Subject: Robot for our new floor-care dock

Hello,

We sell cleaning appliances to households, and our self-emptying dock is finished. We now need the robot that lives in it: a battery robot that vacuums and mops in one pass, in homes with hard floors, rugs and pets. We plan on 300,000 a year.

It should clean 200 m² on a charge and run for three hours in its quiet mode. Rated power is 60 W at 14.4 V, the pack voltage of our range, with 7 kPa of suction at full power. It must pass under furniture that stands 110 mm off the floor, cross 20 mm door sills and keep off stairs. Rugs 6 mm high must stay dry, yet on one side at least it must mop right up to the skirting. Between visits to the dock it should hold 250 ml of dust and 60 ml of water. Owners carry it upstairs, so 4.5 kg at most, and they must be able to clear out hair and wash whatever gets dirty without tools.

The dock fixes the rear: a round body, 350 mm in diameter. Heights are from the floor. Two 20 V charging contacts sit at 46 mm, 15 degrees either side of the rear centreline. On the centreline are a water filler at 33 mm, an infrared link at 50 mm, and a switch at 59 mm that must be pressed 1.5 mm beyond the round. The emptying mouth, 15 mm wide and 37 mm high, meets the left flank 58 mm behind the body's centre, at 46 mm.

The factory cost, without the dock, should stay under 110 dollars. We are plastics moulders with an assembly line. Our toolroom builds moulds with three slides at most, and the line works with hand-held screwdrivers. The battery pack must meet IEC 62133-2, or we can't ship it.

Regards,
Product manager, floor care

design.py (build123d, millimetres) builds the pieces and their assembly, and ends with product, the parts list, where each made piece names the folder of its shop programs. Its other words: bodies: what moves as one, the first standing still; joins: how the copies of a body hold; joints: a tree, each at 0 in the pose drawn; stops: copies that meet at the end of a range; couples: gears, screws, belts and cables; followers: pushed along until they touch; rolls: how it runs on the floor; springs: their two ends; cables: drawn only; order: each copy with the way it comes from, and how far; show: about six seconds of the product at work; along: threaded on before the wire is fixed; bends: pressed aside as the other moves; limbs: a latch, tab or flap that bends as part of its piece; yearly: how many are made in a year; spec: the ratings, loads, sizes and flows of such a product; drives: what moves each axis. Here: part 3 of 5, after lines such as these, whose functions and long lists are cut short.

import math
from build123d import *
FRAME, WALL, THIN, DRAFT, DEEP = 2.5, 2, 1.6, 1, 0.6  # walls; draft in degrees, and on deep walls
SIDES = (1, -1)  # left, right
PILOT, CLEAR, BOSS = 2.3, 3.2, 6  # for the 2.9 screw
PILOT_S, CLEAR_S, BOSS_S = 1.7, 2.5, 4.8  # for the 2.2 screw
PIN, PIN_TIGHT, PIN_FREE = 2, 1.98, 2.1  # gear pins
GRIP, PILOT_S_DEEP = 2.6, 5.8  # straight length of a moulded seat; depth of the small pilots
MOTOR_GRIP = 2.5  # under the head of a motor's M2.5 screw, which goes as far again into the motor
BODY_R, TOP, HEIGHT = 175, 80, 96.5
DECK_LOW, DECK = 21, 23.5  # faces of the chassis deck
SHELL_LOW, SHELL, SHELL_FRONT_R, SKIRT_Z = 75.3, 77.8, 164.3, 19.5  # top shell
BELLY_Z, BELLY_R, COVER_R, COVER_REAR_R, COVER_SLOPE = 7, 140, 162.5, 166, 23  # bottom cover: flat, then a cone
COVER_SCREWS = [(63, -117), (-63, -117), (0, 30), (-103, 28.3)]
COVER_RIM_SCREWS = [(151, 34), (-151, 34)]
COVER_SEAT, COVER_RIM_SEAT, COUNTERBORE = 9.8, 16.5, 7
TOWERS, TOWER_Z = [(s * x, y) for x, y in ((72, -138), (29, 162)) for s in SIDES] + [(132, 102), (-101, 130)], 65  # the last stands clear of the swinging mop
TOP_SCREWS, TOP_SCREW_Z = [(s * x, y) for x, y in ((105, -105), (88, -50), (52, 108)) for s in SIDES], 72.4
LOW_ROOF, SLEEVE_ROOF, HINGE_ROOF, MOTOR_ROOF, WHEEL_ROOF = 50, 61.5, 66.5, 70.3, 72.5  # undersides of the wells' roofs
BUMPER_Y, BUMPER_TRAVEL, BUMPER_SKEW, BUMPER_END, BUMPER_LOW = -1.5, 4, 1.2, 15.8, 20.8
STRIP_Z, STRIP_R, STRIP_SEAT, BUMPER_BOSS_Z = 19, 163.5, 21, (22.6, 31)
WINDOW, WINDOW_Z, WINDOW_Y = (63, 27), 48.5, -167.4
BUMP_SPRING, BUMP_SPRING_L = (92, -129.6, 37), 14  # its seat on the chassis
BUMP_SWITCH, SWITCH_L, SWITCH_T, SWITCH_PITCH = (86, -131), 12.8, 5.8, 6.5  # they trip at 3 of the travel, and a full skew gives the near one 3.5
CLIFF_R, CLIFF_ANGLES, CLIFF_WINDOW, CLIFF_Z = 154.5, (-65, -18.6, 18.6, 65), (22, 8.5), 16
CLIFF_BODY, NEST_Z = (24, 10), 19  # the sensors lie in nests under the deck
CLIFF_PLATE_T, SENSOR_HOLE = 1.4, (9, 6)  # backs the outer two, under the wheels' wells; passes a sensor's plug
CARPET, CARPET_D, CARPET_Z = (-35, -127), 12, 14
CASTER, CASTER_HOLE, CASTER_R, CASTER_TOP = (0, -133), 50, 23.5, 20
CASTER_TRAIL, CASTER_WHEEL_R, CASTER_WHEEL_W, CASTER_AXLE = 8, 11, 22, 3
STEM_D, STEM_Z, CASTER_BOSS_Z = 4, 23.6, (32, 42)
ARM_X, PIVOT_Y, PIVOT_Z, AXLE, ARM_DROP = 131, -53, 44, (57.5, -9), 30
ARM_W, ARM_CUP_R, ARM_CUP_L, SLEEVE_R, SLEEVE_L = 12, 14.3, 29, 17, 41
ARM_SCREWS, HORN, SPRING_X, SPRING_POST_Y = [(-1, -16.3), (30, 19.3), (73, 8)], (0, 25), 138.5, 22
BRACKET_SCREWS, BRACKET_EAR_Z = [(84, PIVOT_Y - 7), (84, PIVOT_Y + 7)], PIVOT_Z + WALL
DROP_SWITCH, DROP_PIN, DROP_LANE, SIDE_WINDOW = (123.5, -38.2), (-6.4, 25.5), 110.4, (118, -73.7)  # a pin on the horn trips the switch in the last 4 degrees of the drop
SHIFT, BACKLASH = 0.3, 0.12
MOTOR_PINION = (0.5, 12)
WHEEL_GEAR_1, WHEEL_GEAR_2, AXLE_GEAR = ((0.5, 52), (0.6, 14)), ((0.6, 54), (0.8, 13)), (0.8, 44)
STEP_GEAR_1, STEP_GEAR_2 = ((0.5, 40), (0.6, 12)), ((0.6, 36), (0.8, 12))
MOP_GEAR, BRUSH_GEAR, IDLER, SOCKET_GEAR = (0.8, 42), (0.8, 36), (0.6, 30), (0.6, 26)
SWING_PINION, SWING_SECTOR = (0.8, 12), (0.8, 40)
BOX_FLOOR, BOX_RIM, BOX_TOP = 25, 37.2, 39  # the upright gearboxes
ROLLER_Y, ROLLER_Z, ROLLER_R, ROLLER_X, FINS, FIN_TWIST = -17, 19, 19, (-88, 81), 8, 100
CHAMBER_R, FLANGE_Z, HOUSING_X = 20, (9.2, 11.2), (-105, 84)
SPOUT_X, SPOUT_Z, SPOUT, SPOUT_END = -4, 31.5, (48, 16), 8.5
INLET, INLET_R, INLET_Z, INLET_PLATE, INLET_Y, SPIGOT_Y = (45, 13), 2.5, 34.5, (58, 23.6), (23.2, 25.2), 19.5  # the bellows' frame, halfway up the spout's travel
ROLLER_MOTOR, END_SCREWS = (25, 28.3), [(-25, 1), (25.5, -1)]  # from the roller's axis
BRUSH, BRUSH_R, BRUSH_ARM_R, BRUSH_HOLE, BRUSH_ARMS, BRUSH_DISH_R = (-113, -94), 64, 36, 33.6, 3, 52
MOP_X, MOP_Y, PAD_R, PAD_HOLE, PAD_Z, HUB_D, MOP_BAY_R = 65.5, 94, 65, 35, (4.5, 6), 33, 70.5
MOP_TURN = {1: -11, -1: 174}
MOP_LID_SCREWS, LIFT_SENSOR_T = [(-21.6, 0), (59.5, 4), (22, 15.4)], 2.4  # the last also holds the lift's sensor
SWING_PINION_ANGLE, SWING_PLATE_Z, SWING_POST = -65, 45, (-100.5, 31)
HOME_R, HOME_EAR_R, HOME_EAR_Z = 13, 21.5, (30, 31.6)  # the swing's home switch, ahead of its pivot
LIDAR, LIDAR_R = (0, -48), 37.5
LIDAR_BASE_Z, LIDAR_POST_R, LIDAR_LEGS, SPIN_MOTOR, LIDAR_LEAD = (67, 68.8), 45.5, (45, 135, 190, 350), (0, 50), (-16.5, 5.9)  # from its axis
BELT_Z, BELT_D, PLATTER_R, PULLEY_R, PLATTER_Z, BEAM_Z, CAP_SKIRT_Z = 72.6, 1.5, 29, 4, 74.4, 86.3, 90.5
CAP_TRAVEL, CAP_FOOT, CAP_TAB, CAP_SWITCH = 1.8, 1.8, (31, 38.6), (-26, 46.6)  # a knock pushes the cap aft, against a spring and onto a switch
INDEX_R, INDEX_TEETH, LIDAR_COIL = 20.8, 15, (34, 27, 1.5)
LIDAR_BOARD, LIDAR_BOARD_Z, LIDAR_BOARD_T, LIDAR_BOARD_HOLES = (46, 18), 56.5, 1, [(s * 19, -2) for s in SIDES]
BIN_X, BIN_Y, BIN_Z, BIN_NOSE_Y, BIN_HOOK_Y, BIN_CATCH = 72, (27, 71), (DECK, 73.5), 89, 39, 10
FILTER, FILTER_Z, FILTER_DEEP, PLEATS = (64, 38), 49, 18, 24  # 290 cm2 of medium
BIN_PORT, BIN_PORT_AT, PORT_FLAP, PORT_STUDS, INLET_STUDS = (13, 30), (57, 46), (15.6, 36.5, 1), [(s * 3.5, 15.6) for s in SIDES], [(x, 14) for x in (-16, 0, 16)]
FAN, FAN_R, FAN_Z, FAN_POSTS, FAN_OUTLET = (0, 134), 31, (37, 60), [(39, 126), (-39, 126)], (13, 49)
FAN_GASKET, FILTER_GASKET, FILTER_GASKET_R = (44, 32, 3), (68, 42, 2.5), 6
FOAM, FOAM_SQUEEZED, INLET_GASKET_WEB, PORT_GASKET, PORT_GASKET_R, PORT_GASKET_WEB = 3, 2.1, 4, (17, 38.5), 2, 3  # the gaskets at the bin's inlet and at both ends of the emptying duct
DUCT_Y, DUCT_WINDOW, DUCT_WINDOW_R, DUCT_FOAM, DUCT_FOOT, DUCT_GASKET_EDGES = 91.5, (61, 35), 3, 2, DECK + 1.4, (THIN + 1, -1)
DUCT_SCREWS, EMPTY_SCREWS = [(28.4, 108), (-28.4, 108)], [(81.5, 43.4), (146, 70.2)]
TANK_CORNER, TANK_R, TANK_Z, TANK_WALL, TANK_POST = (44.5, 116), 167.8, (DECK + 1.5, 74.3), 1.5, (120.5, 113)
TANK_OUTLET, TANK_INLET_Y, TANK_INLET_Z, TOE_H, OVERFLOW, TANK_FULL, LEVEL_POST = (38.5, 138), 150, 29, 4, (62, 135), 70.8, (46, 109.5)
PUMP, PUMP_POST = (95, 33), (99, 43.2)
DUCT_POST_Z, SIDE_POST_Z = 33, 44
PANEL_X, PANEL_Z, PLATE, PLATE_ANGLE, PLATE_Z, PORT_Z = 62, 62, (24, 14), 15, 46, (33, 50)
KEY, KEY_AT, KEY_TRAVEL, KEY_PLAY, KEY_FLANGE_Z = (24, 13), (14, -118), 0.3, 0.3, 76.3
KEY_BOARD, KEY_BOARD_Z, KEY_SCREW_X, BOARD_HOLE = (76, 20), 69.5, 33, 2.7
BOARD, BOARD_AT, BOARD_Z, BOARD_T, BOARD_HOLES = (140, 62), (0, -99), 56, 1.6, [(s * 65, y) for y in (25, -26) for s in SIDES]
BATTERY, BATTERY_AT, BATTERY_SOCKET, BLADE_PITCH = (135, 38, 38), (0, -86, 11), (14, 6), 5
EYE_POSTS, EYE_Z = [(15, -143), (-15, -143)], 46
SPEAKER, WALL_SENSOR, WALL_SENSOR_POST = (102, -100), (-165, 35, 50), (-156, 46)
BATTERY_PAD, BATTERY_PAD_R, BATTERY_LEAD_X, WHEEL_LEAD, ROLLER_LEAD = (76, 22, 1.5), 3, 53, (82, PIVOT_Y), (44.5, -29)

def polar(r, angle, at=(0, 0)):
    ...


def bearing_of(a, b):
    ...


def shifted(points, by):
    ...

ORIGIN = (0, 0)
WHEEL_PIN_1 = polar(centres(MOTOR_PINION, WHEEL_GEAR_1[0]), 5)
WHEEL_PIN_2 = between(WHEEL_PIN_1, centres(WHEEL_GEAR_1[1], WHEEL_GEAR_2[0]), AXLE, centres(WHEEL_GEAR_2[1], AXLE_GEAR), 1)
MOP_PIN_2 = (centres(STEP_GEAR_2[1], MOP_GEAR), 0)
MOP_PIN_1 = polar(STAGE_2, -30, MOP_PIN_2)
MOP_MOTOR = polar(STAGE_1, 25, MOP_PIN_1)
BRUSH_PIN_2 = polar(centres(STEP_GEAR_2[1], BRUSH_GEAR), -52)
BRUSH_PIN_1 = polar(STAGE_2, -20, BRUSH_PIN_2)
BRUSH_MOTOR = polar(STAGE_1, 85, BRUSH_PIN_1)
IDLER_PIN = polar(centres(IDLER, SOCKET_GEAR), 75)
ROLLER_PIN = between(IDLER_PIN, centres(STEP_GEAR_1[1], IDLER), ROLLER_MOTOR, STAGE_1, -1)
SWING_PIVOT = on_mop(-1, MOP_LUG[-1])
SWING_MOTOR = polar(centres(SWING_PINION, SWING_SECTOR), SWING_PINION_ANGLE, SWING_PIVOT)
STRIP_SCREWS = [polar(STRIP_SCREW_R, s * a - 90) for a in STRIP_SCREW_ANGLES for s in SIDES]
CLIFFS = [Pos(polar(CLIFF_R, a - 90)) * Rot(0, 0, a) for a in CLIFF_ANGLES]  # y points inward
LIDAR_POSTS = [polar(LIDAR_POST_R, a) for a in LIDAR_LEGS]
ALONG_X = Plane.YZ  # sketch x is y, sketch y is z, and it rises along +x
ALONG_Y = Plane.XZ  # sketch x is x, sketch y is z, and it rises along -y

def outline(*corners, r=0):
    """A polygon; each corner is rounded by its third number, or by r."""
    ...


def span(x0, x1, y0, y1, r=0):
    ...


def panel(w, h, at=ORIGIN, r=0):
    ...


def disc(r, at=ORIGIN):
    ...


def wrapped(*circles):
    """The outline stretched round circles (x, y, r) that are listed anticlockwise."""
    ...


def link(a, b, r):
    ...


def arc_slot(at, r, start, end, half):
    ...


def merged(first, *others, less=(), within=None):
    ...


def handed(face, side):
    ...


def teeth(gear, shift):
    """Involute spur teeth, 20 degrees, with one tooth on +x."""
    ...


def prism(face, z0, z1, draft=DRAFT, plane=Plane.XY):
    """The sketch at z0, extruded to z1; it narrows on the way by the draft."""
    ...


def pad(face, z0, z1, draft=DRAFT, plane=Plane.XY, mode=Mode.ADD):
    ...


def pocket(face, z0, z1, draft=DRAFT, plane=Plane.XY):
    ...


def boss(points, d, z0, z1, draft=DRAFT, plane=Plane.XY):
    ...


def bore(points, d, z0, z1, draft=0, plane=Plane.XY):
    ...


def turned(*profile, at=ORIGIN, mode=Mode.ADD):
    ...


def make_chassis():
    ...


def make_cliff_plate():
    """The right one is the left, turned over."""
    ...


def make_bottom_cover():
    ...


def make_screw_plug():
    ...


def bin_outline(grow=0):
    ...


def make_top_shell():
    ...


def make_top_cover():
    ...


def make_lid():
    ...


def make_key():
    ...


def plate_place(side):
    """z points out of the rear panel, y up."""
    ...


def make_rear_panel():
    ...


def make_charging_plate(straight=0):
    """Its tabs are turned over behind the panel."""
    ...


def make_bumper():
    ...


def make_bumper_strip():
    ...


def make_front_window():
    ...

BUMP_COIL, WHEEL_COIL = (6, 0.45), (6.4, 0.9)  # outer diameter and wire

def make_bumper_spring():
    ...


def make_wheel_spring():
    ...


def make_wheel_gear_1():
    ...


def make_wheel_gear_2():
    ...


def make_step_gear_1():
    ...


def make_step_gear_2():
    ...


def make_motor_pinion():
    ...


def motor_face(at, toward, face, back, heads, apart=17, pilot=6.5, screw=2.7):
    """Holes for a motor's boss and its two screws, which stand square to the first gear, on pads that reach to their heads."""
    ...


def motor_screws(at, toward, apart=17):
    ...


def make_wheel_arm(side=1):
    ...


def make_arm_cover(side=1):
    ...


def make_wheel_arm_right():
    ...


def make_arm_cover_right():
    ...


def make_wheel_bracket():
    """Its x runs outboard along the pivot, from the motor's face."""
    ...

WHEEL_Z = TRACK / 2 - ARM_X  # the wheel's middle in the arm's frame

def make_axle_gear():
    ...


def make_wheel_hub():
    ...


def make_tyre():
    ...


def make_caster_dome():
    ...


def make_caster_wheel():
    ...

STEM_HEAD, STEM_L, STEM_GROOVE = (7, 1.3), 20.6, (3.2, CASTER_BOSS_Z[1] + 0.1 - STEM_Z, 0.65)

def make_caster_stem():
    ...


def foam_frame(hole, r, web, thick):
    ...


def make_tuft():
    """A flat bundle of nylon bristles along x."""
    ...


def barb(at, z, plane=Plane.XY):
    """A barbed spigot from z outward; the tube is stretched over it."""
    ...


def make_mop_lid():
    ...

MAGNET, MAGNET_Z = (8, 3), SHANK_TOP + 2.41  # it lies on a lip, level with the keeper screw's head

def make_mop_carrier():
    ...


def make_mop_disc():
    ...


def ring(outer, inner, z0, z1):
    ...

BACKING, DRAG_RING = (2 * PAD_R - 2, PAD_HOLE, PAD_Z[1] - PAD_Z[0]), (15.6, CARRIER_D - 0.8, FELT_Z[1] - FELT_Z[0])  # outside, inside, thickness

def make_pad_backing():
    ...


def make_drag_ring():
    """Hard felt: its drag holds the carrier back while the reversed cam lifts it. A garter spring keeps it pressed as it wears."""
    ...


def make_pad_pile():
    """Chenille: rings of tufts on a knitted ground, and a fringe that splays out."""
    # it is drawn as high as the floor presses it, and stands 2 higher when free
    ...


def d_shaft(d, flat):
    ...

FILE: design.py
def make_swing_pinion():
    with BuildPart() as gear:
        pad(teeth(SWING_PINION, SHIFT), 0, 4.6, 0)
        pocket(d_shaft(2.97, 2.47), 0, 4.6, 0)
    return gear.part


def make_swing_plate():
    with BuildPart() as plate:
        pad(merged(link(SWING_PIVOT, SWING_MOTOR, 6.5), link(SWING_POST, SWING_MOTOR, 4.4), disc(8, SWING_MOTOR)), SWING_PLATE_Z, SWING_PLATE_Z + 1.8, 0)
        bore([SWING_PIVOT, SWING_POST], CLEAR, SWING_PLATE_Z, SWING_PLATE_Z + 2)
        bore([SWING_MOTOR], 4.2, SWING_PLATE_Z, SWING_PLATE_Z + 2)
        screws = shifted([(s * 4.5, 0) for s in SIDES], SWING_MOTOR)
        bore(screws, 1.8, SWING_PLATE_Z, SWING_PLATE_Z + 2)
        bore(screws, 3.4, SWING_PLATE_Z, SWING_PLATE_Z + 0.3)
    return plate.part


# ---------------------------------------------------------------- lidar, about its axis

FINDER_SCREWS, LENSES, COIL_LEAD = [(24.5, 0), (-24.5, 0)], [(-11, BEAM_Z), (11, BEAM_Z)], (0, 17.4)


def make_lidar_base():
    (low, high), motor, (x, y), pitch = LIDAR_BASE_Z, SPIN_MOTOR, CAP_TAB, 360 / INDEX_TEETH
    seat_y = y + BUMP_SPRING_L
    with BuildPart() as base:
        plan = merged(disc(28), link(ORIGIN, motor, 13), span(-x - 5, x + 5, 28, seat_y + WALL, 2), *[link(ORIGIN, p, 5) for p in LIDAR_POSTS], less=[span(-30, 30, -40, -22.5)])
        pad(plan, low, high, 0)  # cut back ahead for the board's plugs
        boss([ORIGIN], 30, low, high - 6.4)
        bore([ORIGIN], 26.04, high - 5, high, -DEEP)  # 6803 bearing
        bore([ORIGIN], 23.4, high - 7, high, -DRAFT)
        motor_face(motor, ORIGIN, low, high, high, 17, 6.1, 2.2)
        pad([arc_slot(ORIGIN, INDEX_R, k * pitch, k * pitch + (9 if k else 3), 0.6) for k in range(INDEX_TEETH)], high, high + 2.6, 0)  # the rangefinder counts these; the short one is its zero
        boss(LIDAR_BOARD_HOLES, BOSS_S, low, LIDAR_BOARD_Z + LIDAR_BOARD_T)
        bore(LIDAR_BOARD_HOLES, PILOT_S + 0.1, LIDAR_BOARD_Z + LIDAR_BOARD_T, low - 1, DRAFT)
        boss(LIDAR_POSTS, 5.2, high, high + CAP_FOOT + 0.2)  # the cap's feet slide round these sleeves
        bore(LIDAR_POSTS, CLEAR, low, high + 3, -DRAFT)
        pad(merged(span(x - 4.8, x + 4.8, y + 4, seat_y + WALL - 0.2), less=[span(x - 3.2, x + 3.2, y, seat_y)]), high, SHELL_LOW - 0.5, DEEP)  # a trough for the cap's spring
        boss(shifted([(s * SWITCH_PITCH / 2, 0) for s in SIDES], CAP_SWITCH), 2.06, high, high + 3, 0)
        bore([LIDAR_LEAD], 2.6, low, high)
    return base.part


def make_lidar_platter():
    z, r, top = LIDAR_BASE_Z[1], PLATTER_R, PLATTER_Z
    with BuildPart() as platter:
        turned((6.9, z - 5), (8.1, z - 5), (8.35, z - 4.6), (8.48, z - GRIP), (8.48, z), (9.7, z), (9.8, top - THIN), (r - THIN, top - THIN), (r - THIN + 0.05, z + 1.9), (r + 1.3, z + 1.9), (r + 1.25, z + 2.7), (r + 0.02, z + 3),
               (r - 0.02, top), (r - 0.49, top), (r - 0.52, top + 2.3), (r - 0.8, top + 2.6), (r - 1.9, top + 2.6), (r - 2, top), (7.1, top))
        boss(FINDER_SCREWS, BOSS_S, top - 1, z + 0.6)
        bore(FINDER_SCREWS, PILOT_S + 0.1, top, z, DRAFT)
        bore([COIL_LEAD], 3, top - THIN, top)
        pocket(panel(5.4, 6.4, (0, -INDEX_R)), top - THIN, top, 0)  # for the rangefinder's fork
    return platter.part


def lens_holes():
    return [prism(disc(3.6, p), 20, 45, -DRAFT, ALONG_Y) for p in LENSES]


def make_lidar_hood():
    r, z, top = PLATTER_R, PLATTER_Z, HEIGHT - 3.6
    with BuildPart() as hood:
        turned((r - 0.42, z), (r + 1.6, z), (r + 1, top, 2.5), (0, top), (0, top - 1.5), (r - 0.8, top - 1.5, 1), (r - 0.47, z + 2.8))
        add(lens_holes(), mode=Mode.SUBTRACT)
    return hood.part


def under_cap():
    """All below the skirt of the lidar's cap."""
    return prism(disc(LIDAR_R), CAP_SKIRT_Z, LIDAR_BASE_Z[1], -DRAFT)


def make_lidar_cap():
    """The legs are blades that stand edge on to the beam."""
    r, z, top, (x, y) = LIDAR_R, LIDAR_BASE_Z[1], SHELL_LOW - 0.6, CAP_TAB
    slots = [(p, (p[0], p[1] - CAP_TRAVEL + 0.4)) for p in shifted(LIDAR_POSTS, (0, -0.2))]
    with BuildPart() as cap:
        turned((r - 2.3, CAP_SKIRT_Z), (r, CAP_SKIRT_Z), (r - 0.1, HEIGHT, 2), (r - 5, HEIGHT), (r - 5.3, HEIGHT - 0.3), (0, HEIGHT - 0.3), (0, HEIGHT - 2.1), (r - 2.5, HEIGHT - 2.1, 0.6))
        for a, slot in zip(LIDAR_LEGS, slots):
            turn = Rot(0, 0, a)
            add(prism(turn * span(r - 4.7, r + 1, -1.6, 1.6), HEIGHT - 2, z, 0.5) & (under_cap() + prism(disc(r - 1), CAP_SKIRT_Z, HEIGHT)))
            foot = prism(merged(turn * span(r - 2, LIDAR_POST_R - 1, -4.5, 4.5), link(*slot, 4.7)), z, z + CAP_FOOT, 0)
            add(foot + prism(turn * span(r - 2, r + 2.1, -4.4, 4.4), z, top) - under_cap())
        pad([span(s * (x - 3), s * (x + 3), y - 3.4, y) for s in SIDES], z, z + CAP_FOOT, 0)
        pad([span(s * (x - 3), s * (x + 3), y - THIN, y) for s in SIDES], z, top, DEEP)  # these meet the spring and the switch
        pocket([link(*slot, 2.8) for slot in slots], z, z + CAP_FOOT, 0)
    return cap.part


SPIN_SHAFT = 2
PULLEY, PULLEY_FLANGE = (10, 4, SPIN_SHAFT - 0.05), 1.2  # outside, width and bore, which is pressed on the plain shaft


def make_lidar_pulley():
    outer, wide, hole = PULLEY
    with BuildPart() as pulley:
        half = [(outer / 2 - 0.2, 0), (outer / 2, 0.2), (outer / 2, PULLEY_FLANGE), (PULLEY_R, PULLEY_FLANGE)]
        turned((hole / 2, 0), *half, *[(r, wide - z) for r, z in reversed(half)], (hole / 2 + 0.2, wide), (hole / 2, wide - 0.2))
    return pulley.part


# ---------------------------------------------------------------- air and water


def bin_openings():
    """Inlet ahead, filter window behind, and on the left the emptying port in its recess; with the holes for the flaps' studs."""
    (y, z), (w, h, t) = BIN_PORT_AT, PORT_FLAP
    inlet = [prism(face, -BIN_Y[0] - 4, 0, 0, ALONG_Y) for face in (panel(*INLET, (SPOUT_X, INLET_Z), INLET_R), *[disc(1.2, p) for p in shifted(INLET_STUDS, (SPOUT_X, INLET_Z))])]
    window = prism(panel(*FILTER, (0, FILTER_Z), 3), 4 - BIN_NOSE_Y, -120, -0.5, ALONG_Y)
    port = [prism(face, BIN_X - 5, BIN_X + 30, 0, ALONG_X) for face in (panel(*BIN_PORT, (y, z - 2), 2), *[disc(1.2, p) for p in shifted(PORT_STUDS, BIN_PORT_AT)])]
    return inlet, window, [prism(panel(w + 0.6, h + 0.6, r=2.3), 0, t + 1, 0, Plane(FLAP_AT)), *port]


def make_dust_bin():
    (inlet, window, port), (low, top), (y, z) = bin_openings(), BIN_Z, BIN_PORT_AT
    with BuildPart() as box:
        pad(bin_outline(), top, low, DEEP)
        chamfer(box.faces().sort_by(Axis.Z)[0].edges(), 1.2)  # leads it past the gaskets
        pocket(bin_outline(-THIN), top, low + THIN, DEEP)
        pad(span(BIN_X - 3.2, BIN_X - 1, y - 10, y + 12.5), low + 1, z + 20, DEEP)  # backs the port's recess
        pad([panel(1.3, 8, (s * BIN_X, BIN_HOOK_Y)) for s in SIDES], top, top - BIN_CATCH + 0.05, DEEP)  # the lid's hooks catch under these
        add([*inlet, window, *port], mode=Mode.SUBTRACT)
    return box.part


def lid_hook_windows():
    x, top, catch = BIN_X + 0.75, BIN_Z[1] + THIN, BIN_Z[1] - BIN_CATCH
    window = outline((x - 1.6, top), (x - 1.4, catch), (x, catch), (x + 0.2, top))
    return [prism(handed(window, s), -BIN_HOOK_Y - 5, -BIN_HOOK_Y + 5, 0, ALONG_Y) for s in SIDES]


def make_bin_lid():
    """It snaps on by a hook at each end, and comes off to empty and wash the bin."""
    x, z, catch, grips = BIN_X + 0.75, BIN_Z[1], BIN_Z[1] - BIN_CATCH, [(s * 16, 48) for s in SIDES]
    hook = outline((x, z + 1), (x + 1.5, z + 1), (x + 1.2, catch - 2.4), (x + 0.4, catch - 2.4), (x - 0.65, catch - 0.5), (x - 0.65, catch), (x, catch))
    with BuildPart() as lid:
        pad(merged(bin_outline(), panel(2 * x + 3.1, 14, (0, BIN_HOOK_Y), 1)), z, z + THIN, 0)
        pad(bin_outline(-THIN - 1.8), z, z - 3, 0)
        pocket(bin_outline(-THIN - 3), z - 3, z)
        add([prism(handed(hook, s), -BIN_HOOK_Y - 5, -BIN_HOOK_Y + 5, 0, ALONG_Y) & prism(panel(160, 10, (0, BIN_HOOK_Y)), z, catch - 3) for s in SIDES])
        add(lid_hook_windows(), mode=Mode.SUBTRACT)
        pad([panel(19, 23, p, 5.5) for p in grips], z, z - 8)  # two finger wells
        pocket([panel(16, 20, p, 4) for p in grips], z + THIN, z - 8 + THIN)
    return lid.part


BIN_LIP_Z = BIN_Z[1] - 2.2


def make_bin_seal():
    """A band that is stretched round the lid's spigot; its lip wipes the bin's wall."""
    z = BIN_Z[1]
    with BuildPart() as seal:
        pad(bin_outline(-THIN - 0.9), z, z - 3, 0)
        pad(bin_outline(0.45 - THIN), BIN_LIP_Z, BIN_LIP_Z + 0.7, 0)
        pocket(bin_outline(-THIN - 1.85), z, z - 3, 0)
    return seal.part


def flap_studs(points, grip):
    for p in points:
        turned((0, 0), (1.2, 0), (1.2, -grip), (1.7, -grip), (0.8, -grip - 1.7), (0, -grip - 1.7), at=p)


def make_bin_flap():
    """Its z runs out of the bin's wall; the dock's suction pulls it open."""
    with BuildPart() as flap:
        pad(panel(*PORT_FLAP[:2], r=2), 0, PORT_FLAP[2], 0)
        pad(panel(BIN_PORT[0] - 1, BIN_PORT[1] - 1, (0, -2), 1.6), 0, -THIN, 10)  # this keeps the robot's own suction from drawing it in
        flap_studs(PORT_STUDS, THIN + 0.1)
    return flap.part


INLET_FLAP_T, INLET_FLAP_ROOT, INLET_FLAP_OPEN = 0.6, 11, 70


def make_inlet_flap():
    """Its z runs into the bin. The air lifts it, from 50 Pa; at rest it keeps the dirt in."""
    with BuildPart() as flap:
        pad(span(-INLET[0] / 2 - 2, INLET[0] / 2 + 2, -INLET[1] / 2 - 1.5, INLET_STUDS[0][1] + 2.5, 2), 0, INLET_FLAP_T, 0)
        flap_studs(INLET_STUDS, THIN)
    return flap.part


def make_filter_pleats():
    w, h = FILTER[0] - 4, FILTER[1] - 4
    ridge = [(-w / 2 + w * k / (2 * PLEATS), -3.1 - FILTER_DEEP * (k % 2)) for k in range(2 * PLEATS + 1)]
    with BuildPart() as pleats:
        pad(outline(*ridge, *[(x, z + 3) for x, z in reversed(ridge)]), -h / 2, h / 2, 0, ALONG_Y)
    return pleats.part


def make_filter_frame():
    """Its z runs aft; the flange is bevelled to slide onto the gasket."""
    with BuildPart() as frame:
        pad(panel(FILTER[0] + 0.6, FILTER[1] + 0.6, r=3.3), 0, -FILTER_DEEP - 3.5, 1.5)
        pad(panel(FILTER[0] + 6, FILTER[1] + 6, r=5), 0, 1.3, 30)
        pocket(panel(FILTER[0] - 4, FILTER[1] - 4), -FILTER_DEEP - 3.5, 1.3, 0)
    return frame.part

def make_filter_gasket():
    w, h, thick = FILTER_GASKET
    with BuildPart() as gasket:
        pad(panel(w, h, r=FILTER_GASKET_R), 0, thick, 0)
        pocket(panel(*DUCT_WINDOW, r=DUCT_WINDOW_R), 0, thick, 0)
    return gasket.part


def screw_cups(points, low=DECK):
    """Hollow ears that stand over the chassis's posts."""
    boss(points, BOSS + 4.4, low, DUCT_POST_Z + WALL)
    bore(points, BOSS + 0.8, low, DUCT_POST_Z, DRAFT)
    bore(points, CLEAR, DUCT_POST_Z, DUCT_POST_Z + WALL)


def duct_window():
    return prism(panel(*DUCT_WINDOW, (0, FILTER_Z), DUCT_WINDOW_R), -DUCT_Y - 3.5, -60, -0.5, ALONG_Y)


PLENUM, CHANNEL_R = (35.4, 100), 22  # inside the fan duct: half width and rear of the room behind the filter; half width under the fan


def duct_corners(grow):
    """The fan duct's inside in plan, grown."""
    g, (x, y) = grow, PLENUM
    half = [(x + g, DUCT_Y + THIN - g, 2 + g), (x + g, y + g, 2 + g), (CHANNEL_R + g, y + g, 1), (CHANNEL_R + g, FAN[1] + CHANNEL_R + g, CHANNEL_R + g - 0.5)]
    return [(s * x, y, r) for s in SIDES for x, y, r in half[::s]]


def make_fan_duct():
    (x, y), top = PLENUM, FAN_Z[0] - 2
    rooms = lambda g: [prism(span(-x - g, x + g, DUCT_Y + THIN - g, y + g, 1 + g), DUCT_FOOT, 69.4 + g, DEEP), prism(merged(span(-CHANNEL_R - g, CHANNEL_R + g, 96, FAN[1]), disc(CHANNEL_R + g, FAN)), DUCT_FOOT, top - THIN + g)]
    with BuildPart() as duct:
        add(rooms(THIN))
        screw_cups(DUCT_SCREWS, DUCT_FOOT)
        add([*rooms(0), duct_window()], mode=Mode.SUBTRACT)
        bore([FAN], FAN_GASKET[1], top - THIN, top)
    return duct.part


def make_duct_gasket():
    """The fan duct's rim is screwed down into it."""
    with BuildPart() as gasket:
        pad(outline(*duct_corners(DUCT_GASKET_EDGES[0])), 0, DUCT_FOAM, 0)
        pocket(outline(*duct_corners(DUCT_GASKET_EDGES[1])), 0, DUCT_FOAM, 0)
    return gasket.part


def make_fan_gasket():
    return ring(*FAN_GASKET[:2], 0, FAN_GASKET[2])


def make_battery_pad():
    with BuildPart() as foam:
        pad(panel(*BATTERY_PAD[:2], r=BATTERY_PAD_R), 0, BATTERY_PAD[2], 0)
    return foam.part


def make_fan_clamp():
    posts = shifted(FAN_POSTS, [-v for v in FAN])
    with BuildPart() as clamp:
        pad(merged(disc(18), *[link(ORIGIN, p, 4.5) for p in posts]), 0, WALL, 0)
        pad([link(polar(15, bearing_of(ORIGIN, p)), polar(34, bearing_of(ORIGIN, p)), 0.7) for p in posts], WALL, WALL + 3)
        bore([ORIGIN], 26.4, 0, WALL + 3)
        bore(posts, CLEAR, 0, WALL)
    return clamp.part


def make_exhaust_duct():
    y, z = FAN[1] + FAN_OUTLET[0], FAN_OUTLET[1]
    rows = [(-33, 17.6), (-40, 17.6), (-68, 32), (-110, 33)]  # it is stretched over the blower's outlet
    tube = lambda g: Solid.make_loft([panel(15.6 + 2 * g, h + 2 * g, (y, z), 3 + g).moved(ALONG_X.offset(x).location).outer_wire() for x, h in rows], True)
    with BuildPart() as duct:
        add(tube(1.2) - tube(0))
        pad(disc(BODY_R - 3.4), DECK, TOP, 0, mode=Mode.INTERSECT)
    return duct.part


def port_planes():
    """The faces of the emptying duct's two flanges, z outward: toward the bin, and toward the shell."""
    y, z = BIN_PORT_AT
    r = BODY_R - FRAME - 0.7 * (z - SKIRT_Z) / (TOP - SKIRT_Z) - FOAM_SQUEEZED - 0.45
    a, lean = math.degrees(math.asin(y / r)), math.tan(math.radians(DEEP))
    inner = Plane(origin=(BIN_X - (BIN_Z[1] - z) * lean + FOAM_SQUEEZED, y, z), x_dir=(0, -1, 0), z_dir=(-1, 0, lean))
    return inner, Plane(origin=(*polar(r, a), z), x_dir=(*polar(1, a + 90), 0), z_dir=(*polar(1, a), lean))


def emptying_bore():
    return prism(panel(PORT_GASKET[0] + 0.2, PORT_GASKET[1] + 1, BIN_PORT_AT, 2), BIN_X, BODY_R, 0.5, ALONG_X)


def emptying_walls(z0, z1):
    """The duct between its flanges."""
    y, half = BIN_PORT_AT[0], PORT_GASKET[0] / 2 + 1.8
    walls = prism(outline((BIN_X, y - half), (BODY_R, y - half + 0.9), (BODY_R, y + half - 0.9), (BIN_X, y + half)), z0, z1, DEEP)
    return walls.cut(*[prism(panel(80, 120), -THIN, 40, 0, plane) for plane in port_planes()])


EMPTY_Z = (BIN_PORT_AT[1] - PORT_GASKET[1] / 2 - 2, BIN_PORT_AT[1] + PORT_GASKET[1] / 2 + 2)


def make_emptying_duct():
    """A closed tube, with a flange for a gasket at each end."""
    w, h = (size + 2 * PORT_GASKET_WEB for size in PORT_GASKET)
    with BuildPart() as duct:
        add(emptying_walls(*EMPTY_Z))
        for plane in port_planes():
            foot = Plane(origin=plane.origin + plane.y_dir * (DECK - plane.origin.Z) / plane.y_dir.Z, x_dir=plane.x_dir, z_dir=(0, 0, 1))
            pad(span(-w / 2 - 0.3, w / 2 + 0.3, 0, THIN + 1.1), 0, BIN_PORT_AT[1] + h / 2 - DECK, DEEP, foot)
        screw_cups(EMPTY_SCREWS)
        add(emptying_bore(), mode=Mode.SUBTRACT)
    return duct.part


def make_port_gasket():
    return foam_frame(PORT_GASKET, PORT_GASKET_R, PORT_GASKET_WEB, FOAM)


def tank_outline(grow=0):
    x, y = TANK_CORNER
    with BuildSketch() as plan:
        add(merged(disc(TANK_R + grow), within=span(x - grow, 114 + grow, y - grow, 200)))
        fillet(plan.vertices(), 3 + grow)
    return plan.face()


def tank_toe(grow=0):
    """A low bay at the tank's foot, from which the pump draws."""
    x, y = TANK_OUTLET
    return span(x - 4.5 - grow, TANK_CORNER[0] + 6, y - 6 - grow, y + 6 + grow, 2 + grow)


TANK_INLET = Plane(origin=(TANK_CORNER[0] + 0.1, TANK_INLET_Y, TANK_INLET_Z), z_dir=(-1, 0, 0))


def make_water_tank():
    low, top = TANK_Z
    with BuildPart() as tank:
        pad(tank_outline(), low, top, DEEP)
        pad(tank_toe(), low, low + TOE_H)
        pad(link(polar(4.4, 145, TANK_POST), polar(12, 145, TANK_POST), 0.9), low, DUCT_POST_Z + WALL)
        screw_cups([TANK_POST], low)
        pocket(tank_outline(-TANK_WALL), low, top - TANK_WALL, DEEP)
        pocket(tank_toe(-TANK_WALL), low, low + TOE_H - TANK_WALL)
        barb(TANK_OUTLET, low + TOE_H)
        barb(ORIGIN, 0, TANK_INLET)
    return tank.part


def make_tank_floor():
    """Its standpipe vents the tank, and leads an overfill out through the deck onto the left mop. Upside down, the pipe's far end stands above the water."""
    low = TANK_Z[0]
    with BuildPart() as floor:
        pad(merged(tank_outline(), tank_toe()), DECK, low, 0)
        pad(merged(tank_outline(-TANK_WALL - 0.05), tank_toe(-TANK_WALL - 0.05)), low, low + 1)  # locates it for welding
        pocket(merged(tank_outline(-TANK_WALL - 1.1), tank_toe(-TANK_WALL - 0.4).moved(Pos(0.7, 0, 0))), low + 1, low)
        boss([OVERFLOW], 7.8, low, TANK_FULL, 0.5)
        boss([OVERFLOW], 7.7, DECK, DECK_LOW - 0.4, 0)
        bore([OVERFLOW], 5.3, DECK_LOW - 0.4, TANK_FULL, 0.5)
    return floor.part


def make_speaker_cradle():
    with BuildPart() as cradle:
        turned((12, 0), (15.8, 0), (16, 8), (13.3, 8), (13.95, 4.2), (13.95, 2), (12, 2))
    return cradle.part


def make_side_window():
    with BuildPart() as window:
        pad(panel(12.3, 16.3, WALL_SENSOR[1:], 2), -160, -180, 0, ALONG_X)
        turned((BODY_R - FRAME, SKIRT_Z), (BODY_R, SKIRT_Z), (BODY_R - 0.7, TOP), (BODY_R - 0.7 - FRAME, TOP), mode=Mode.INTERSECT)
    return window.part


# ---------------------------------------------------------------- boards

ENCODER_D, ENCODER_T, ENCODER_BORE, ENCODER_Z, MOTOR_TAB_X, TAB_HOLE = 22, 1, 6.8, -32.2, 8, 2.2
LEAD_R, LEAD_ANGLES = 8.9, [90 + 21 * (k - 2.5) for k in range(6)]  # the pads of the encoder board's leads; the middle two are the motor's
POLE_RING, HALL_R = 14, 5.8  # the ring covers the Hall latches
KEY_HOLES = [(s * KEY_SCREW_X, 0) for s in SIDES]


def make_main_board():
    with BuildPart() as board:
        pad(panel(*BOARD, r=3), 0, BOARD_T, 0)
        bore(BOARD_HOLES, BOARD_HOLE, 0, BOARD_T)
    return board.part


def make_key_board():
    with BuildPart() as board:
        pad(panel(*KEY_BOARD, r=2), 0, BOARD_T, 0)
        bore(KEY_HOLES, BOARD_HOLE, 0, BOARD_T)
    return board.part


def make_lidar_board():
    with BuildPart() as board:
        pad(panel(*LIDAR_BOARD, r=2), 0, LIDAR_BOARD_T, 0)
        bore(LIDAR_BOARD_HOLES, BOARD_HOLE, 0, LIDAR_BOARD_T)
    return board.part


def make_encoder_board():
    with BuildPart() as board:
        boss([ORIGIN], ENCODER_D, 0, ENCODER_T, 0)
        bore([ORIGIN], ENCODER_BORE, 0, ENCODER_T)
        bore([(s * MOTOR_TAB_X, 0) for s in SIDES], TAB_HOLE, 0, ENCODER_T)
    return board.part


def make_lead_sleeve():
    """Bonded over the encoder board's leads, it takes their bending as the arm swings."""
    with BuildPart() as sleeve:
        pad(arc_slot(ORIGIN, LEAD_R, LEAD_ANGLES[0], LEAD_ANGLES[-1], 1.6), 0, 3, 0)
        bore([polar(LEAD_R, a) for a in LEAD_ANGLES], 1.6, 0, 3)
    return sleeve.part


# ---------------------------------------------------------------- bought parts


def screw(d, length, head, high, point):
    """Pan head with a cross recess."""
    with BuildPart() as part:
        turned((0, -length), (d * (0.1 if point else 0.38), -length), (d / 2, -length + (0.8 if point else 0.12) * d), (d / 2, 0), (head / 2, 0), (head / 2, high * 0.5), (head * 0.33, high), (0, high))
        pocket([panel(head * 0.55, head * 0.14), panel(head * 0.14, head * 0.55)], high, high * 0.45, 0)
    return part.part


def bearing(bore_d, outer, width):
    """Inner and outer ring."""
    third = (outer - bore_d) / 3
    return ring(bore_d + third, bore_d, 0, width), ring(outer, bore_d + third + 0.1, 0, width)


def dowel(d, length):
    with BuildPart() as pin:
        turned((0, 0), (d * 0.4, 0), (d / 2, d * 0.1), (d / 2, length - d * 0.1), (d * 0.4, length), (0, length))
    return pin.part


def make_e_clip():
    with BuildPart() as clip:
        pad(merged(disc(3.5), less=[disc(1.6), outline((0, -1.35), (4, -1.5), (4, 1.5), (0, 1.35))]), 0, 0.6, 0)
    return clip.part


def motor_can(d, long, boss_d, boss_h, shaft, apart, thread, tabs, through=False):
    with BuildPart() as can:
        turned((0, boss_h), (boss_d / 2, boss_h), (boss_d / 2, 0), (d / 2, 0, 0.9), (d / 2, 2.5 - long), (d / 2 - 0.5, 2.5 - long), (d / 2 - 0.5, -long), (3.2, -long), (3.2, -long - 1.4), (0, -long - 1.4))
        pad([Rot(0, 0, 90 * through) * panel(0.4, 2, (s * MOTOR_TAB_X, 0)) for s in SIDES], -long, -long - tabs, 0)
        bore([ORIGIN], shaft + 0.04, boss_h, -long - 2 if through else -long + 2)
        bore([(s * apart / 2, 0) for s in SIDES], thread, 0, -4)
    return can.part


def motor_shaft(d, front, back):
    with BuildPart() as shaft:
        turned((0, -back), (d / 2, -back), (d / 2, front - 0.2), (d / 2 - 0.2, front), (0, front))
    return shaft.part


def make_n20_motor():
    with BuildPart() as motor:
        pad(panel(12, 10, r=0.5), 0, -9, 0)
        pad(merged(disc(6), within=panel(14, 10)), -9, -24, 0)
        pad(panel(12, 10, r=2), -24, -27, 0)  # encoder
        boss([ORIGIN], 4, 0, 0.8, 0)
        bore([ORIGIN], 3.04, 1, -8)
        bore([(s * 4.5, 0) for s in SIDES], 1.6, 0, -2)
    return motor.part


def make_n20_shaft():
    with BuildPart() as shaft:
        boss([ORIGIN], 3, -7.9, 1.5, 0)
        pad(d_shaft(3, 2.5), 1.5, 10, 0)
    return shaft.part


def make_fan_housing():
    (low, high), (y, z) = FAN_Z, FAN_OUTLET
    with BuildPart() as fan:
        turned((0, low), (FAN_R, low, 6), (FAN_R, high, 6), (13, high), (13, high + 8, 1), (0, high + 8))
        pad(panel(16, 18, (y, z), 3), 0, -39, 0, ALONG_X)
        turned((0, low - 1), (15, low - 1), (15, low + 1.6), (FAN_R - 1.6, low + 1.6, 4.4), (FAN_R - 1.6, high - 1.6, 4.4), (1.52, high - 1.6), (1.52, high + 6), (0, high + 6), mode=Mode.SUBTRACT)
        pocket(panel(13, 15, (y, z), 1.5), -5, -39, 0, ALONG_X)
    return fan.part


def make_fan_impeller():
    low, high = FAN_Z
    with BuildPart() as impeller:
        turned((0, low + 8), (4, low + 8), (8, high - 4), (24, high - 4), (24, high - 2.5), (1.5, high - 2.5), (1.5, high + 5.9), (0, high + 5.9))
        with PolarLocations(0, 9):
            pad(outline((10, 0), (22, 8.4), (21.6, 9.2), (9.6, 0.8)), high - 4, low + 4, 0)
    return impeller.part


def make_battery():
    with BuildPart() as pack:
        pad(panel(*BATTERY[1:], (0, BATTERY[2] / 2), 5), -BATTERY[0] / 2, BATTERY[0] / 2, 0, ALONG_X)
        pocket([panel(3.8, 0.8, (BATTERY_LEAD_X + k * BLADE_PITCH, 0)) for k in (-1, 0, 1)], BATTERY[2], BATTERY[2] - 5.5, 0)
    return pack.part


def make_battery_connector():
    """It snaps into the bay's roof, and the pack goes onto its blades."""
    (w, h), top = BATTERY_SOCKET, LOW_ROOF + WALL
    with BuildPart() as connector:
        pad(panel(w + 3, h + 3), LOW_ROOF - 0.8, LOW_ROOF, 0)
        pad(panel(w, h), LOW_ROOF, top + 3, 0)
        pad([panel(2, 4, (s * (w / 2 - 0.5), 0)) for s in SIDES], top + 0.02, top + 1.2, 25)
        pad([panel(3, 0.8, (k * BLADE_PITCH, 0)) for k in (-1, 0, 1)], LOW_ROOF - 0.8, LOW_ROOF - 6, 0)
    return connector.part


def make_pump():
    ear = shifted([PUMP_POST], [-v for v in PUMP])[0]
    with BuildPart() as pump:
        pad(panel(17, 14, r=3), DECK, 56, 0)
        pad(link((ear[0], 4), ear, 3.4), SIDE_POST_Z, SIDE_POST_Z + WALL, 0)
        boss([(x, 2) for x in (-5, 0, 5)], 2.8, 56, 60, 0)
        bore([ear], CLEAR, SIDE_POST_Z, SIDE_POST_Z + WALL)
    return pump.part


def make_switch_case():
    with BuildPart() as case:
        pad(span(-SWITCH_L / 2, SWITCH_L / 2, -1.5, 5), 0, SWITCH_T, 0)
        pad([span(x - 0.45, x + 0.45, -5, -1.5) for x in (-5.08, 0, 5.08)], 2.7, 3.1, 0)
        bore([(s * SWITCH_PITCH / 2, 0) for s in SIDES], 2, 0, SWITCH_T)
    return case.part


def make_switch_lever():
    with BuildPart() as lever:
        pad(merged(span(0, 10.8, 0.08, 0.28), disc(0.28)), 1.3, 4.5, 0)
    return lever.part


def make_tact_case():
    with BuildPart() as case:
        pad(panel(6, 6), 0, 3.5, 0)
        bore([ORIGIN], 3.56, 3.5, 2.5 - KEY_TRAVEL)
    return case.part


def make_cliff_sensor():
    w, h = CLIFF_WINDOW
    with BuildPart() as sensor:
        pad(panel(*CLIFF_BODY, r=0.5), CLIFF_Z + 1.5, DECK_LOW, 0)
        pad(panel(w - 0.5, h - 0.5), CLIFF_Z + 1.5, CLIFF_Z - 0.8, 0)
        pocket([panel(8.6, h - 2, (s * 5, 0)) for s in SIDES], CLIFF_Z - 0.8, CLIFF_Z + 1, 0)
        boss([(s * 5, 0) for s in SIDES], 4, CLIFF_Z + 1, CLIFF_Z, 20)  # emitter and receiver
    return sensor.part


def make_obstacle_module():
    front = BUMPER_Y + WINDOW_Y + 3 + BUMPER_TRAVEL + 0.6
    with BuildPart() as module:
        pad(span(-29, 29, front, front + 12, 1.5), WINDOW_Z - 11, WINDOW_Z + 11, 0)
        pad([link((x, front + 10), (x, y), 4) for x, y in EYE_POSTS], EYE_Z, EYE_Z + WALL, 0)
        bore(EYE_POSTS, CLEAR, EYE_Z, EYE_Z + WALL)
        bore([(x, WINDOW_Z) for x in (-21, 0, 21)], 8, -front, -front - 1.5, 10, ALONG_Y)
    return module.part


def make_wall_sensor():
    x, y, z = WALL_SENSOR
    with BuildPart() as sensor:
        pad(span(x, x + 8, y - 6.5, y + 6.5, 1), SIDE_POST_Z, z + 8, 0)
        pad(link((x + 4, y + 2), WALL_SENSOR_POST, 3.4), SIDE_POST_Z, SIDE_POST_Z + WALL, 0)
        bore([WALL_SENSOR_POST], CLEAR, SIDE_POST_Z, SIDE_POST_Z + WALL)
    return sensor.part


def make_level_sensor():
    """It reads the water's height through the tank's front wall."""
    (x, y), face = LEVEL_POST, TANK_CORNER[1]
    with BuildPart() as sensor:
        pad(span(x + 4, x + 12, face - 3, face), DECK + 4, TANK_FULL - 1, 0)
        pad(link(LEVEL_POST, (x + 8, face - 3.4), 3.4), SIDE_POST_Z, SIDE_POST_Z + WALL, 0)
        bore([LEVEL_POST], CLEAR, SIDE_POST_Z, SIDE_POST_Z + WALL)
    return sensor.part


def make_home_switch():
    """About the swing's pivot; the sector's flag breaks its light."""
    low, high = HOME_EAR_Z
    with BuildPart() as switch:
        pad(panel(5, 9, (0, -HOME_R)), DECK, high + 4.4, 0)
        pocket(panel(5, 3.4, (0, -HOME_R)), high - 1, high + 4.4, 0)
        pad(link((0, -HOME_R - 4.4), (0, -HOME_EAR_R), 2.4), low, high, 0)
        bore([(0, -HOME_EAR_R)], CLEAR_S, low, high)
    return switch.part


LIFT_SENSOR = polar(14.5, bearing_of(ORIGIN, MOP_LID_SCREWS[2]))  # 6 mT from the carrier's magnet when the mop is up, under 1 when it is down


def make_lift_sensor():
    ear = MOP_LID_SCREWS[2]
    with BuildPart() as sensor:
        pad(link(ear, LIFT_SENSOR, 2.6), BOX_TOP, BOX_TOP + LIFT_SENSOR_T, 0)
        boss([LIFT_SENSOR], 5.2, BOX_TOP, BOX_TOP + 4.5, 0)
        bore([ear], CLEAR_S, BOX_TOP, BOX_TOP + LIFT_SENSOR_T)
    return sensor.part


def make_garter_spring():
    with BuildPart() as spring:
        Torus(DRAG_RING[0] / 2 + 0.45, 0.75)
    return spring.part


def make_rangefinder():
    z = PLATTER_Z
    with BuildPart() as finder:
        pad(span(-19, 19, -14, 14, 3), z, z + 16.4, 0)
        pad([link(*FINDER_SCREWS, 2.3), span(-2.5, 2.5, -INDEX_R - 3, -13)], z, z + THIN, 0)
        pad([panel(5, 1.7, (0, -INDEX_R + s * 2.15)) for s in SIDES], z, LIDAR_BASE_Z[1] + 0.6, 0)  # the fork that reads the base's teeth
        boss([ORIGIN], 5, z, LIDAR_BOARD_Z + 6, 0)  # its data LED looks down the hub at the lidar board
        boss(LENSES, 6.6, 14, 23, 0, ALONG_Y)
        bore(FINDER_SCREWS, CLEAR_S, z, z + THIN)
    return finder.part


def make_lidar_belt():
    path = wrapped((0, 0, PLATTER_R + BELT_D / 2), (*SPIN_MOTOR, PULLEY_R + BELT_D / 2)).outer_wire()
    with BuildPart() as belt:
        with BuildSketch(Plane(origin=path @ 0, z_dir=path % 0)):
            Circle(BELT_D / 2)
        sweep(path=path)
    return belt.part


def make_port_insert(hole, long):
    """The refill valve or the dock receiver, along z out of the panel; two barbs spring out behind it."""
    with BuildPart() as part:
        turned((hole / 2, -long), (4, -long), (4, 0), (5.4, 0), (5.2, 3.4, 0.8), (hole / 2, 3.4))
        pad([panel(2, 3, (s * 3.5, 0)) for s in SIDES], -1.85, -2.6, 25)
    return part.part


def make_speaker():
    with BuildPart() as speaker:
        turned((0, 1.2), (11.5, 0.6), (12, 0), (14, 0), (14, 2), (7, 3), (7, 5), (0, 5))
    return speaker.part


# ---------------------------------------------------------------- places

FLIP = Rot(180, 0, 0)


def at(point, z=0, turn=0):
    return Pos(point[0], point[1], z) * Rot(0, 0, turn)


def meshed(*train):
    """Angles at which a train's gears mesh. Each member is (centre, teeth toward the one before, teeth toward the next)."""
    angles = [0]
    for (a, _, first), (b, second, _) in zip(train, train[1:]):
        line = bearing_of(a, b)
        angles.append(line + 180 + (180 - (angles[-1] - line) * first[1]) / second[1])
    return angles


def step_train(out, second, first, motor):
    return [(ORIGIN, None, out), (second, *STEP_GEAR_2[::-1]), (first, *STEP_GEAR_1[::-1]), (motor, MOTOR_PINION, None)]


WHEEL_TRAIN = [(AXLE, None, AXLE_GEAR), (WHEEL_PIN_2, *WHEEL_GEAR_2[::-1]), (WHEEL_PIN_1, *WHEEL_GEAR_1[::-1]), (ORIGIN, MOTOR_PINION, None)]
MOP_TRAIN = step_train(MOP_GEAR, MOP_PIN_2, MOP_PIN_1, MOP_MOTOR)
BRUSH_TRAIN = step_train(BRUSH_GEAR, BRUSH_PIN_2, BRUSH_PIN_1, BRUSH_MOTOR)
ROLLER_TRAIN = [(ORIGIN, None, SOCKET_GEAR), (IDLER_PIN, IDLER, IDLER), (ROLLER_PIN, *STEP_GEAR_1[::-1]), (ROLLER_MOTOR, MOTOR_PINION, None)]
SWING_TRAIN = [(SWING_PIVOT, None, SWING_SECTOR), (SWING_MOTOR, SWING_PINION, None)]


def in_arm(side, point=ORIGIN, z=0, turn=0):
    """A place in a wheel arm; the right one is its mirror image."""
    frame = Plane(origin=(side * ARM_X, PIVOT_Y, PIVOT_Z), x_dir=(0, side, 0), z_dir=(side, 0, 0)).location
    return frame * at((side * point[0], point[1]), z, turn if side > 0 else 180 - turn)


def arm_frame(side):
    return in_arm(side, turn=90 - 90 * side)


def wheel_gear(side, k, z):
    return in_arm(side, WHEEL_TRAIN[k][0], z, meshed(*WHEEL_TRAIN)[k])


def geared(frame, train, k, z):
    return frame * at(train[k][0], z, meshed(*train)[k])


def turned_motor(frame, train, z):
    """A motor with its screws square to its first gear."""
    return frame * at(train[-1][0], z, bearing_of(train[-1][0], train[-2][0]) + 90)


MOPS = [at((s * MOP_X, MOP_Y), 0, MOP_TURN[s]) for s in SIDES]
BRUSH_BOX, LIDAR_AT, CASTER_AT, BUMPER_AT = at(BRUSH), at(LIDAR), at(CASTER), at((0, BUMPER_Y))
ROLLER_BOX = Plane(origin=(HOUSING_X[1], ROLLER_Y, ROLLER_Z), x_dir=(0, 1, 0), z_dir=(1, 0, 0)).location
UPRIGHT_BOXES = [(MOPS[0], MOP_TRAIN), (MOPS[1], MOP_TRAIN), (BRUSH_BOX, BRUSH_TRAIN)]
CASTER_AXIS = Pos(CASTER[0], CASTER[1] + CASTER_TRAIL, CASTER_WHEEL_R) * Rot(0, 90, 0)
SWING_TOP = at(SWING_MOTOR, SWING_PLATE_Z + 1.8)
SWING_GEAR = geared(Pos(), SWING_TRAIN, 1, SWING_PLATE_Z + 1.8) * FLIP
LIDAR_MOTOR = LIDAR_AT * at(SPIN_MOTOR, LIDAR_BASE_Z[0])
DROP_SWITCHES = [Pos(s * DROP_SWITCH[0], DROP_SWITCH[1], WHEEL_ROOF - SWITCH_T / 2) * Rot(0, 0, 180) * Rot(0, 90 + 90 * s, 0) * Pos(0, 0, -SWITCH_T / 2) for s in SIDES]
CAP_SWITCH_AT = LIDAR_AT * at(CAP_SWITCH, LIDAR_BASE_Z[1], 180)
CAP_SPRING_AT = LIDAR_AT * at(CAP_TAB, LIDAR_BASE_Z[1] + BUMP_COIL[0] / 2)
BUMP_SWITCHES = [at((s * BUMP_SWITCH[0], BUMP_SWITCH[1]), SHELL_LOW - SWITCH_T, 180) for s in SIDES]
LEVER_HINGE, LEVER_FREE, LEVER_FLAT = (-5.4, 5.3), 12.5, 2
KEYS = [(s * KEY_AT[0], KEY_AT[1]) for s in SIDES]
BIN_LEAN = math.tan(math.radians(DEEP))
FILTER_AT = Pos(0, BIN_NOSE_Y - (BIN_Z[1] - FILTER_Z) * BIN_LEAN, FILTER_Z) * Rot(-90 - DEEP, 0, 0)
FLAP_AT = Pos(BIN_X - (BIN_Z[1] - BIN_PORT_AT[1]) * BIN_LEAN - PORT_FLAP[2], *BIN_PORT_AT) * Rot(0, DEEP, 0) * ALONG_X.location
INLET_FLAP_AT = Pos(SPOUT_X, BIN_Y[0] + THIN + (BIN_Z[1] - INLET_Z) * BIN_LEAN, INLET_Z) * Rot(DEEP, 0, 0) * Rot(0, 0, 180) * ALONG_Y.location
GASKET_AT = Pos(0, DUCT_Y + (FILTER_Z - DUCT_FOOT) * BIN_LEAN, FILTER_Z) * Rot(90 - DEEP, 0, 0)
ENCODERS = {s: in_arm(s, ORIGIN, ENCODER_Z, bearing_of(ORIGIN, WHEEL_PIN_1) + 90 + 90 * s) * FLIP for s in SIDES}  # the leads leave at the top
AFT = Rot(-90, 0, 0)  # turns a piece's z to +y


def along_roller(x):
    return ROLLER_BOX * Pos(0, 0, x - HOUSING_X[1])


if __name__ == "__main__":
    screw_29, short_29, screw_22 = screw(2.9, 9.5, 5.5, 2.41, True), screw(2.9, 6.5, 5.5, 2.41, True), screw(2.2, 6.5, 4.2, 1.83, True)
    m25, m2, m16 = screw(2.5, 5, 5, 2.1, False), screw(2, 4, 4, 1.6, False), screw(1.6, 3, 3.2, 1.3, False)
    b688, b6701, b6702, b6803, washer = bearing(8, 16, 5), bearing(12, 18, 4), bearing(15, 21, 4), bearing(17, 26, 5), ring(9, 3.2, 0, 0.8)
    pin_14, pin_10 = dowel(PIN, 14), dowel(PIN, 10)
    wheel_motor, wheel_shaft = motor_can(24.4, 30.8, 6.4, 1.7, 2, 17, 2.5, 3.5, True), motor_shaft(2, 7.3, 37.3)
    can_370, shaft_370 = motor_can(24.4, 30.8, 6.4, 1.7, 2, 17, 2.5, 3.5), motor_shaft(2, 7.3, 28.7)
    bracket, hub, tyre, axle_gear, first, second = make_wheel_bracket(), make_wheel_hub(), make_tyre(), make_axle_gear(), make_wheel_gear_1(), make_wheel_gear_2()
    motor_pinion, step_1, step_2, encoder, wheel_spring = make_motor_pinion(), make_step_gear_1(), make_step_gear_2(), make_encoder_board(), make_wheel_spring()
    mop_lid, carrier, mop_disc, backing, pile, felt = make_mop_lid(), make_mop_carrier(), make_mop_disc(), make_pad_backing(), make_pad_pile(), make_drag_ring()
    switch, lever, cliff, key, tact, plate, tuft = make_switch_case(), make_switch_lever(), make_cliff_sensor(), make_key(), make_tact_case(), make_charging_plate(), make_tuft()
    magnet, pole_ring, plunger, bump_spring, lead_sleeve = dowel(*MAGNET), ring(POLE_RING, 1.97, 0, 2), motor_shaft(3.5, 4.3, -2.5), make_bumper_spring(), make_lead_sleeve()
    cliff_plate, garter, lift_sensor, port_gasket, long_22, lidar_coil = make_cliff_plate(), make_garter_spring(), make_lift_sensor(), make_port_gasket(), screw(2.2, 9.5, 4.2, 1.83, True), ring(*LIDAR_COIL[:2], 0, LIDAR_COIL[2])
    assembly = Compound(children=[
        Pos() * make_chassis(),  # Chassis-1
        Pos() * make_bottom_cover(),  # Bottom cover-1
        *[at(p, COVER_SEAT) * FLIP * screw_29 for p in COVER_SCREWS],  # Cover screw
        *[at(p, COVER_RIM_SEAT) * FLIP * screw_29 for p in COVER_RIM_SCREWS],  # Cover screw
        at(COVER_SCREWS[0], BELLY_Z) * make_screw_plug(),  # Screw plug-1
        *[place * cliff for place in CLIFFS],  # Cliff sensor
        *[place * cliff_plate for place in (Pos(0, 0, DECK_LOW), Pos(0, 0, DECK_LOW + CLIFF_PLATE_T) * Rot(0, 180, 0))],  # Cliff plate
        at(CARPET, CARPET_Z) * dowel(CARPET_D, DECK_LOW - CARPET_Z),  # Carpet sensor-1
        Pos() * make_top_shell(),  # Top shell-1
        *[at(p, TOWER_Z - WALL) * FLIP * screw_29 for p in TOWERS],  # Shell screw
        Pos() * make_top_cover(),  # Top cover-1
        *[at(p, TOP_SCREW_Z - THIN) * FLIP * screw_22 for p in TOP_SCREWS],  # Top screw
        Pos() * make_lid(),  # Lid-1
        Pos() * make_side_window(),  # Side window-1
        *[at(p) * key for p in KEYS],  # Key
        at((0, KEY_AT[1]), KEY_BOARD_Z) * make_key_board(),  # Key board-1
        *[at(p, KEY_BOARD_Z + BOARD_T) * tact for p in KEYS],  # Key switch
        *[at(p, KEY_BOARD_Z + BOARD_T) * plunger for p in KEYS],  # Key switch plunger
        *[at(p, KEY_BOARD_Z) * FLIP * screw_22 for p in shifted(KEY_HOLES, (0, KEY_AT[1]))],  # Key board screw
        Pos() * make_rear_panel(),  # Rear panel-1
        *[plate_place(s).location * plate for s in SIDES],  # Charging plate
        Pos(0, BODY_R - 6.7, PORT_Z[0]) * AFT * make_port_insert(2, 7),  # Refill valve-1
        Pos(0, BODY_R - 6.7, PORT_Z[1]) * AFT * make_port_insert(0, 2.6),  # Dock receiver-1
        BUMPER_AT * make_bumper(),  # Bumper-1
        BUMPER_AT * make_bumper_strip(),  # Bumper strip-1
        *[BUMPER_AT * at(p, STRIP_SEAT) * FLIP * screw_22 for p in STRIP_SCREWS],  # Strip screw
        BUMPER_AT * Pos(0, WINDOW_Y + THIN, WINDOW_Z) * ALONG_Y.location * make_front_window(),  # Front window-1
        *[Pos(s * BUMP_SPRING[0], *BUMP_SPRING[1:]) * ALONG_Y.location * bump_spring for s in SIDES],  # Bumper spring
        *[place * switch for place in BUMP_SWITCHES],  # Bumper switch
        *[place * at(LEVER_HINGE, 0, LEVER_FREE) * lever for place in BUMP_SWITCHES],  # Bumper switch lever
        CASTER_AT * make_caster_dome(),  # Caster dome-1
        at(CASTER, STEM_Z) * make_caster_stem(),  # Caster stem-1
        at(CASTER, STEM_Z + STEM_GROOVE[1]) * make_e_clip(),  # Caster clip-1
        CASTER_AXIS * make_caster_wheel(),  # Caster wheel-1
        CASTER_AXIS * Pos(0, 0, -14) * dowel(CASTER_AXLE, 28),  # Caster axle-1
        arm_frame(1) * make_wheel_arm(),  # Left wheel arm-1
        arm_frame(-1) * make_wheel_arm_right(),  # Right wheel arm-1
        arm_frame(1) * make_arm_cover(),  # Left arm cover-1

        arm_frame(-1) * make_arm_cover_right(),  # Right arm cover-1
        *[in_arm(s, p, ARM_W + 1.8) * screw_22 for s in SIDES for p in ARM_SCREWS],  # Arm screw
        *[at((s * ARM_X, PIVOT_Y), PIVOT_Z, 90 - 90 * s) * bracket for s in SIDES],  # Wheel bracket
        *[at((s * x, y), PIVOT_Z) * FLIP * screw_29 for s in SIDES for x, y in BRACKET_SCREWS],  # Bracket screw
        *[in_arm(s, turn=bearing_of(ORIGIN, WHEEL_PIN_1) + 90) * wheel_motor for s in SIDES],  # Wheel motor
        *[in_arm(s) * wheel_shaft for s in SIDES],  # Wheel motor shaft
        *[in_arm(s, p, MOTOR_GRIP) * m25 for s in SIDES for p in motor_screws(ORIGIN, WHEEL_PIN_1)],  # Wheel motor screw
        *[ENCODERS[s] * encoder for s in SIDES],  # Encoder board
        *[ENCODERS[s] * Pos(0, 0, ENCODER_T) * lead_sleeve for s in SIDES],  # Lead sleeve
        *[in_arm(s, ORIGIN, -37.2) * pole_ring for s in SIDES],  # Encoder magnet
        *[wheel_gear(s, 3, 2.2) * motor_pinion for s in SIDES],  # Wheel pinion
        *[wheel_gear(s, 2, 2.45) * first for s in SIDES],  # Wheel gear A
        *[wheel_gear(s, 1, ARM_W - 0.3) * FLIP * second for s in SIDES],  # Wheel gear B
        *[wheel_gear(s, 0, 0) * axle_gear for s in SIDES],  # Axle gear
        *[in_arm(s, p) * pin_14 for s in SIDES for p in (WHEEL_PIN_1, WHEEL_PIN_2)],  # Wheel gear pin
        *[in_arm(s, AXLE, -7) * b688[0] for s in SIDES],  # Wheel bearing inner
        *[in_arm(s, AXLE, -7) * b688[1] for s in SIDES],  # Wheel bearing outer
        *[in_arm(s, AXLE, WHEEL_Z) * hub for s in SIDES],  # Wheel hub
        *[in_arm(s, AXLE, WHEEL_Z) * tyre for s in SIDES],  # Tyre
        *[in_arm(s, AXLE, -16.6) * FLIP * screw_29 for s in SIDES],  # Hub screw
        *[Pos(s * SPRING_X, PIVOT_Y + 2, PIVOT_Z + HORN[1]) * AFT * wheel_spring for s in SIDES],  # Wheel spring
        *[place * switch for place in DROP_SWITCHES],  # Drop switch
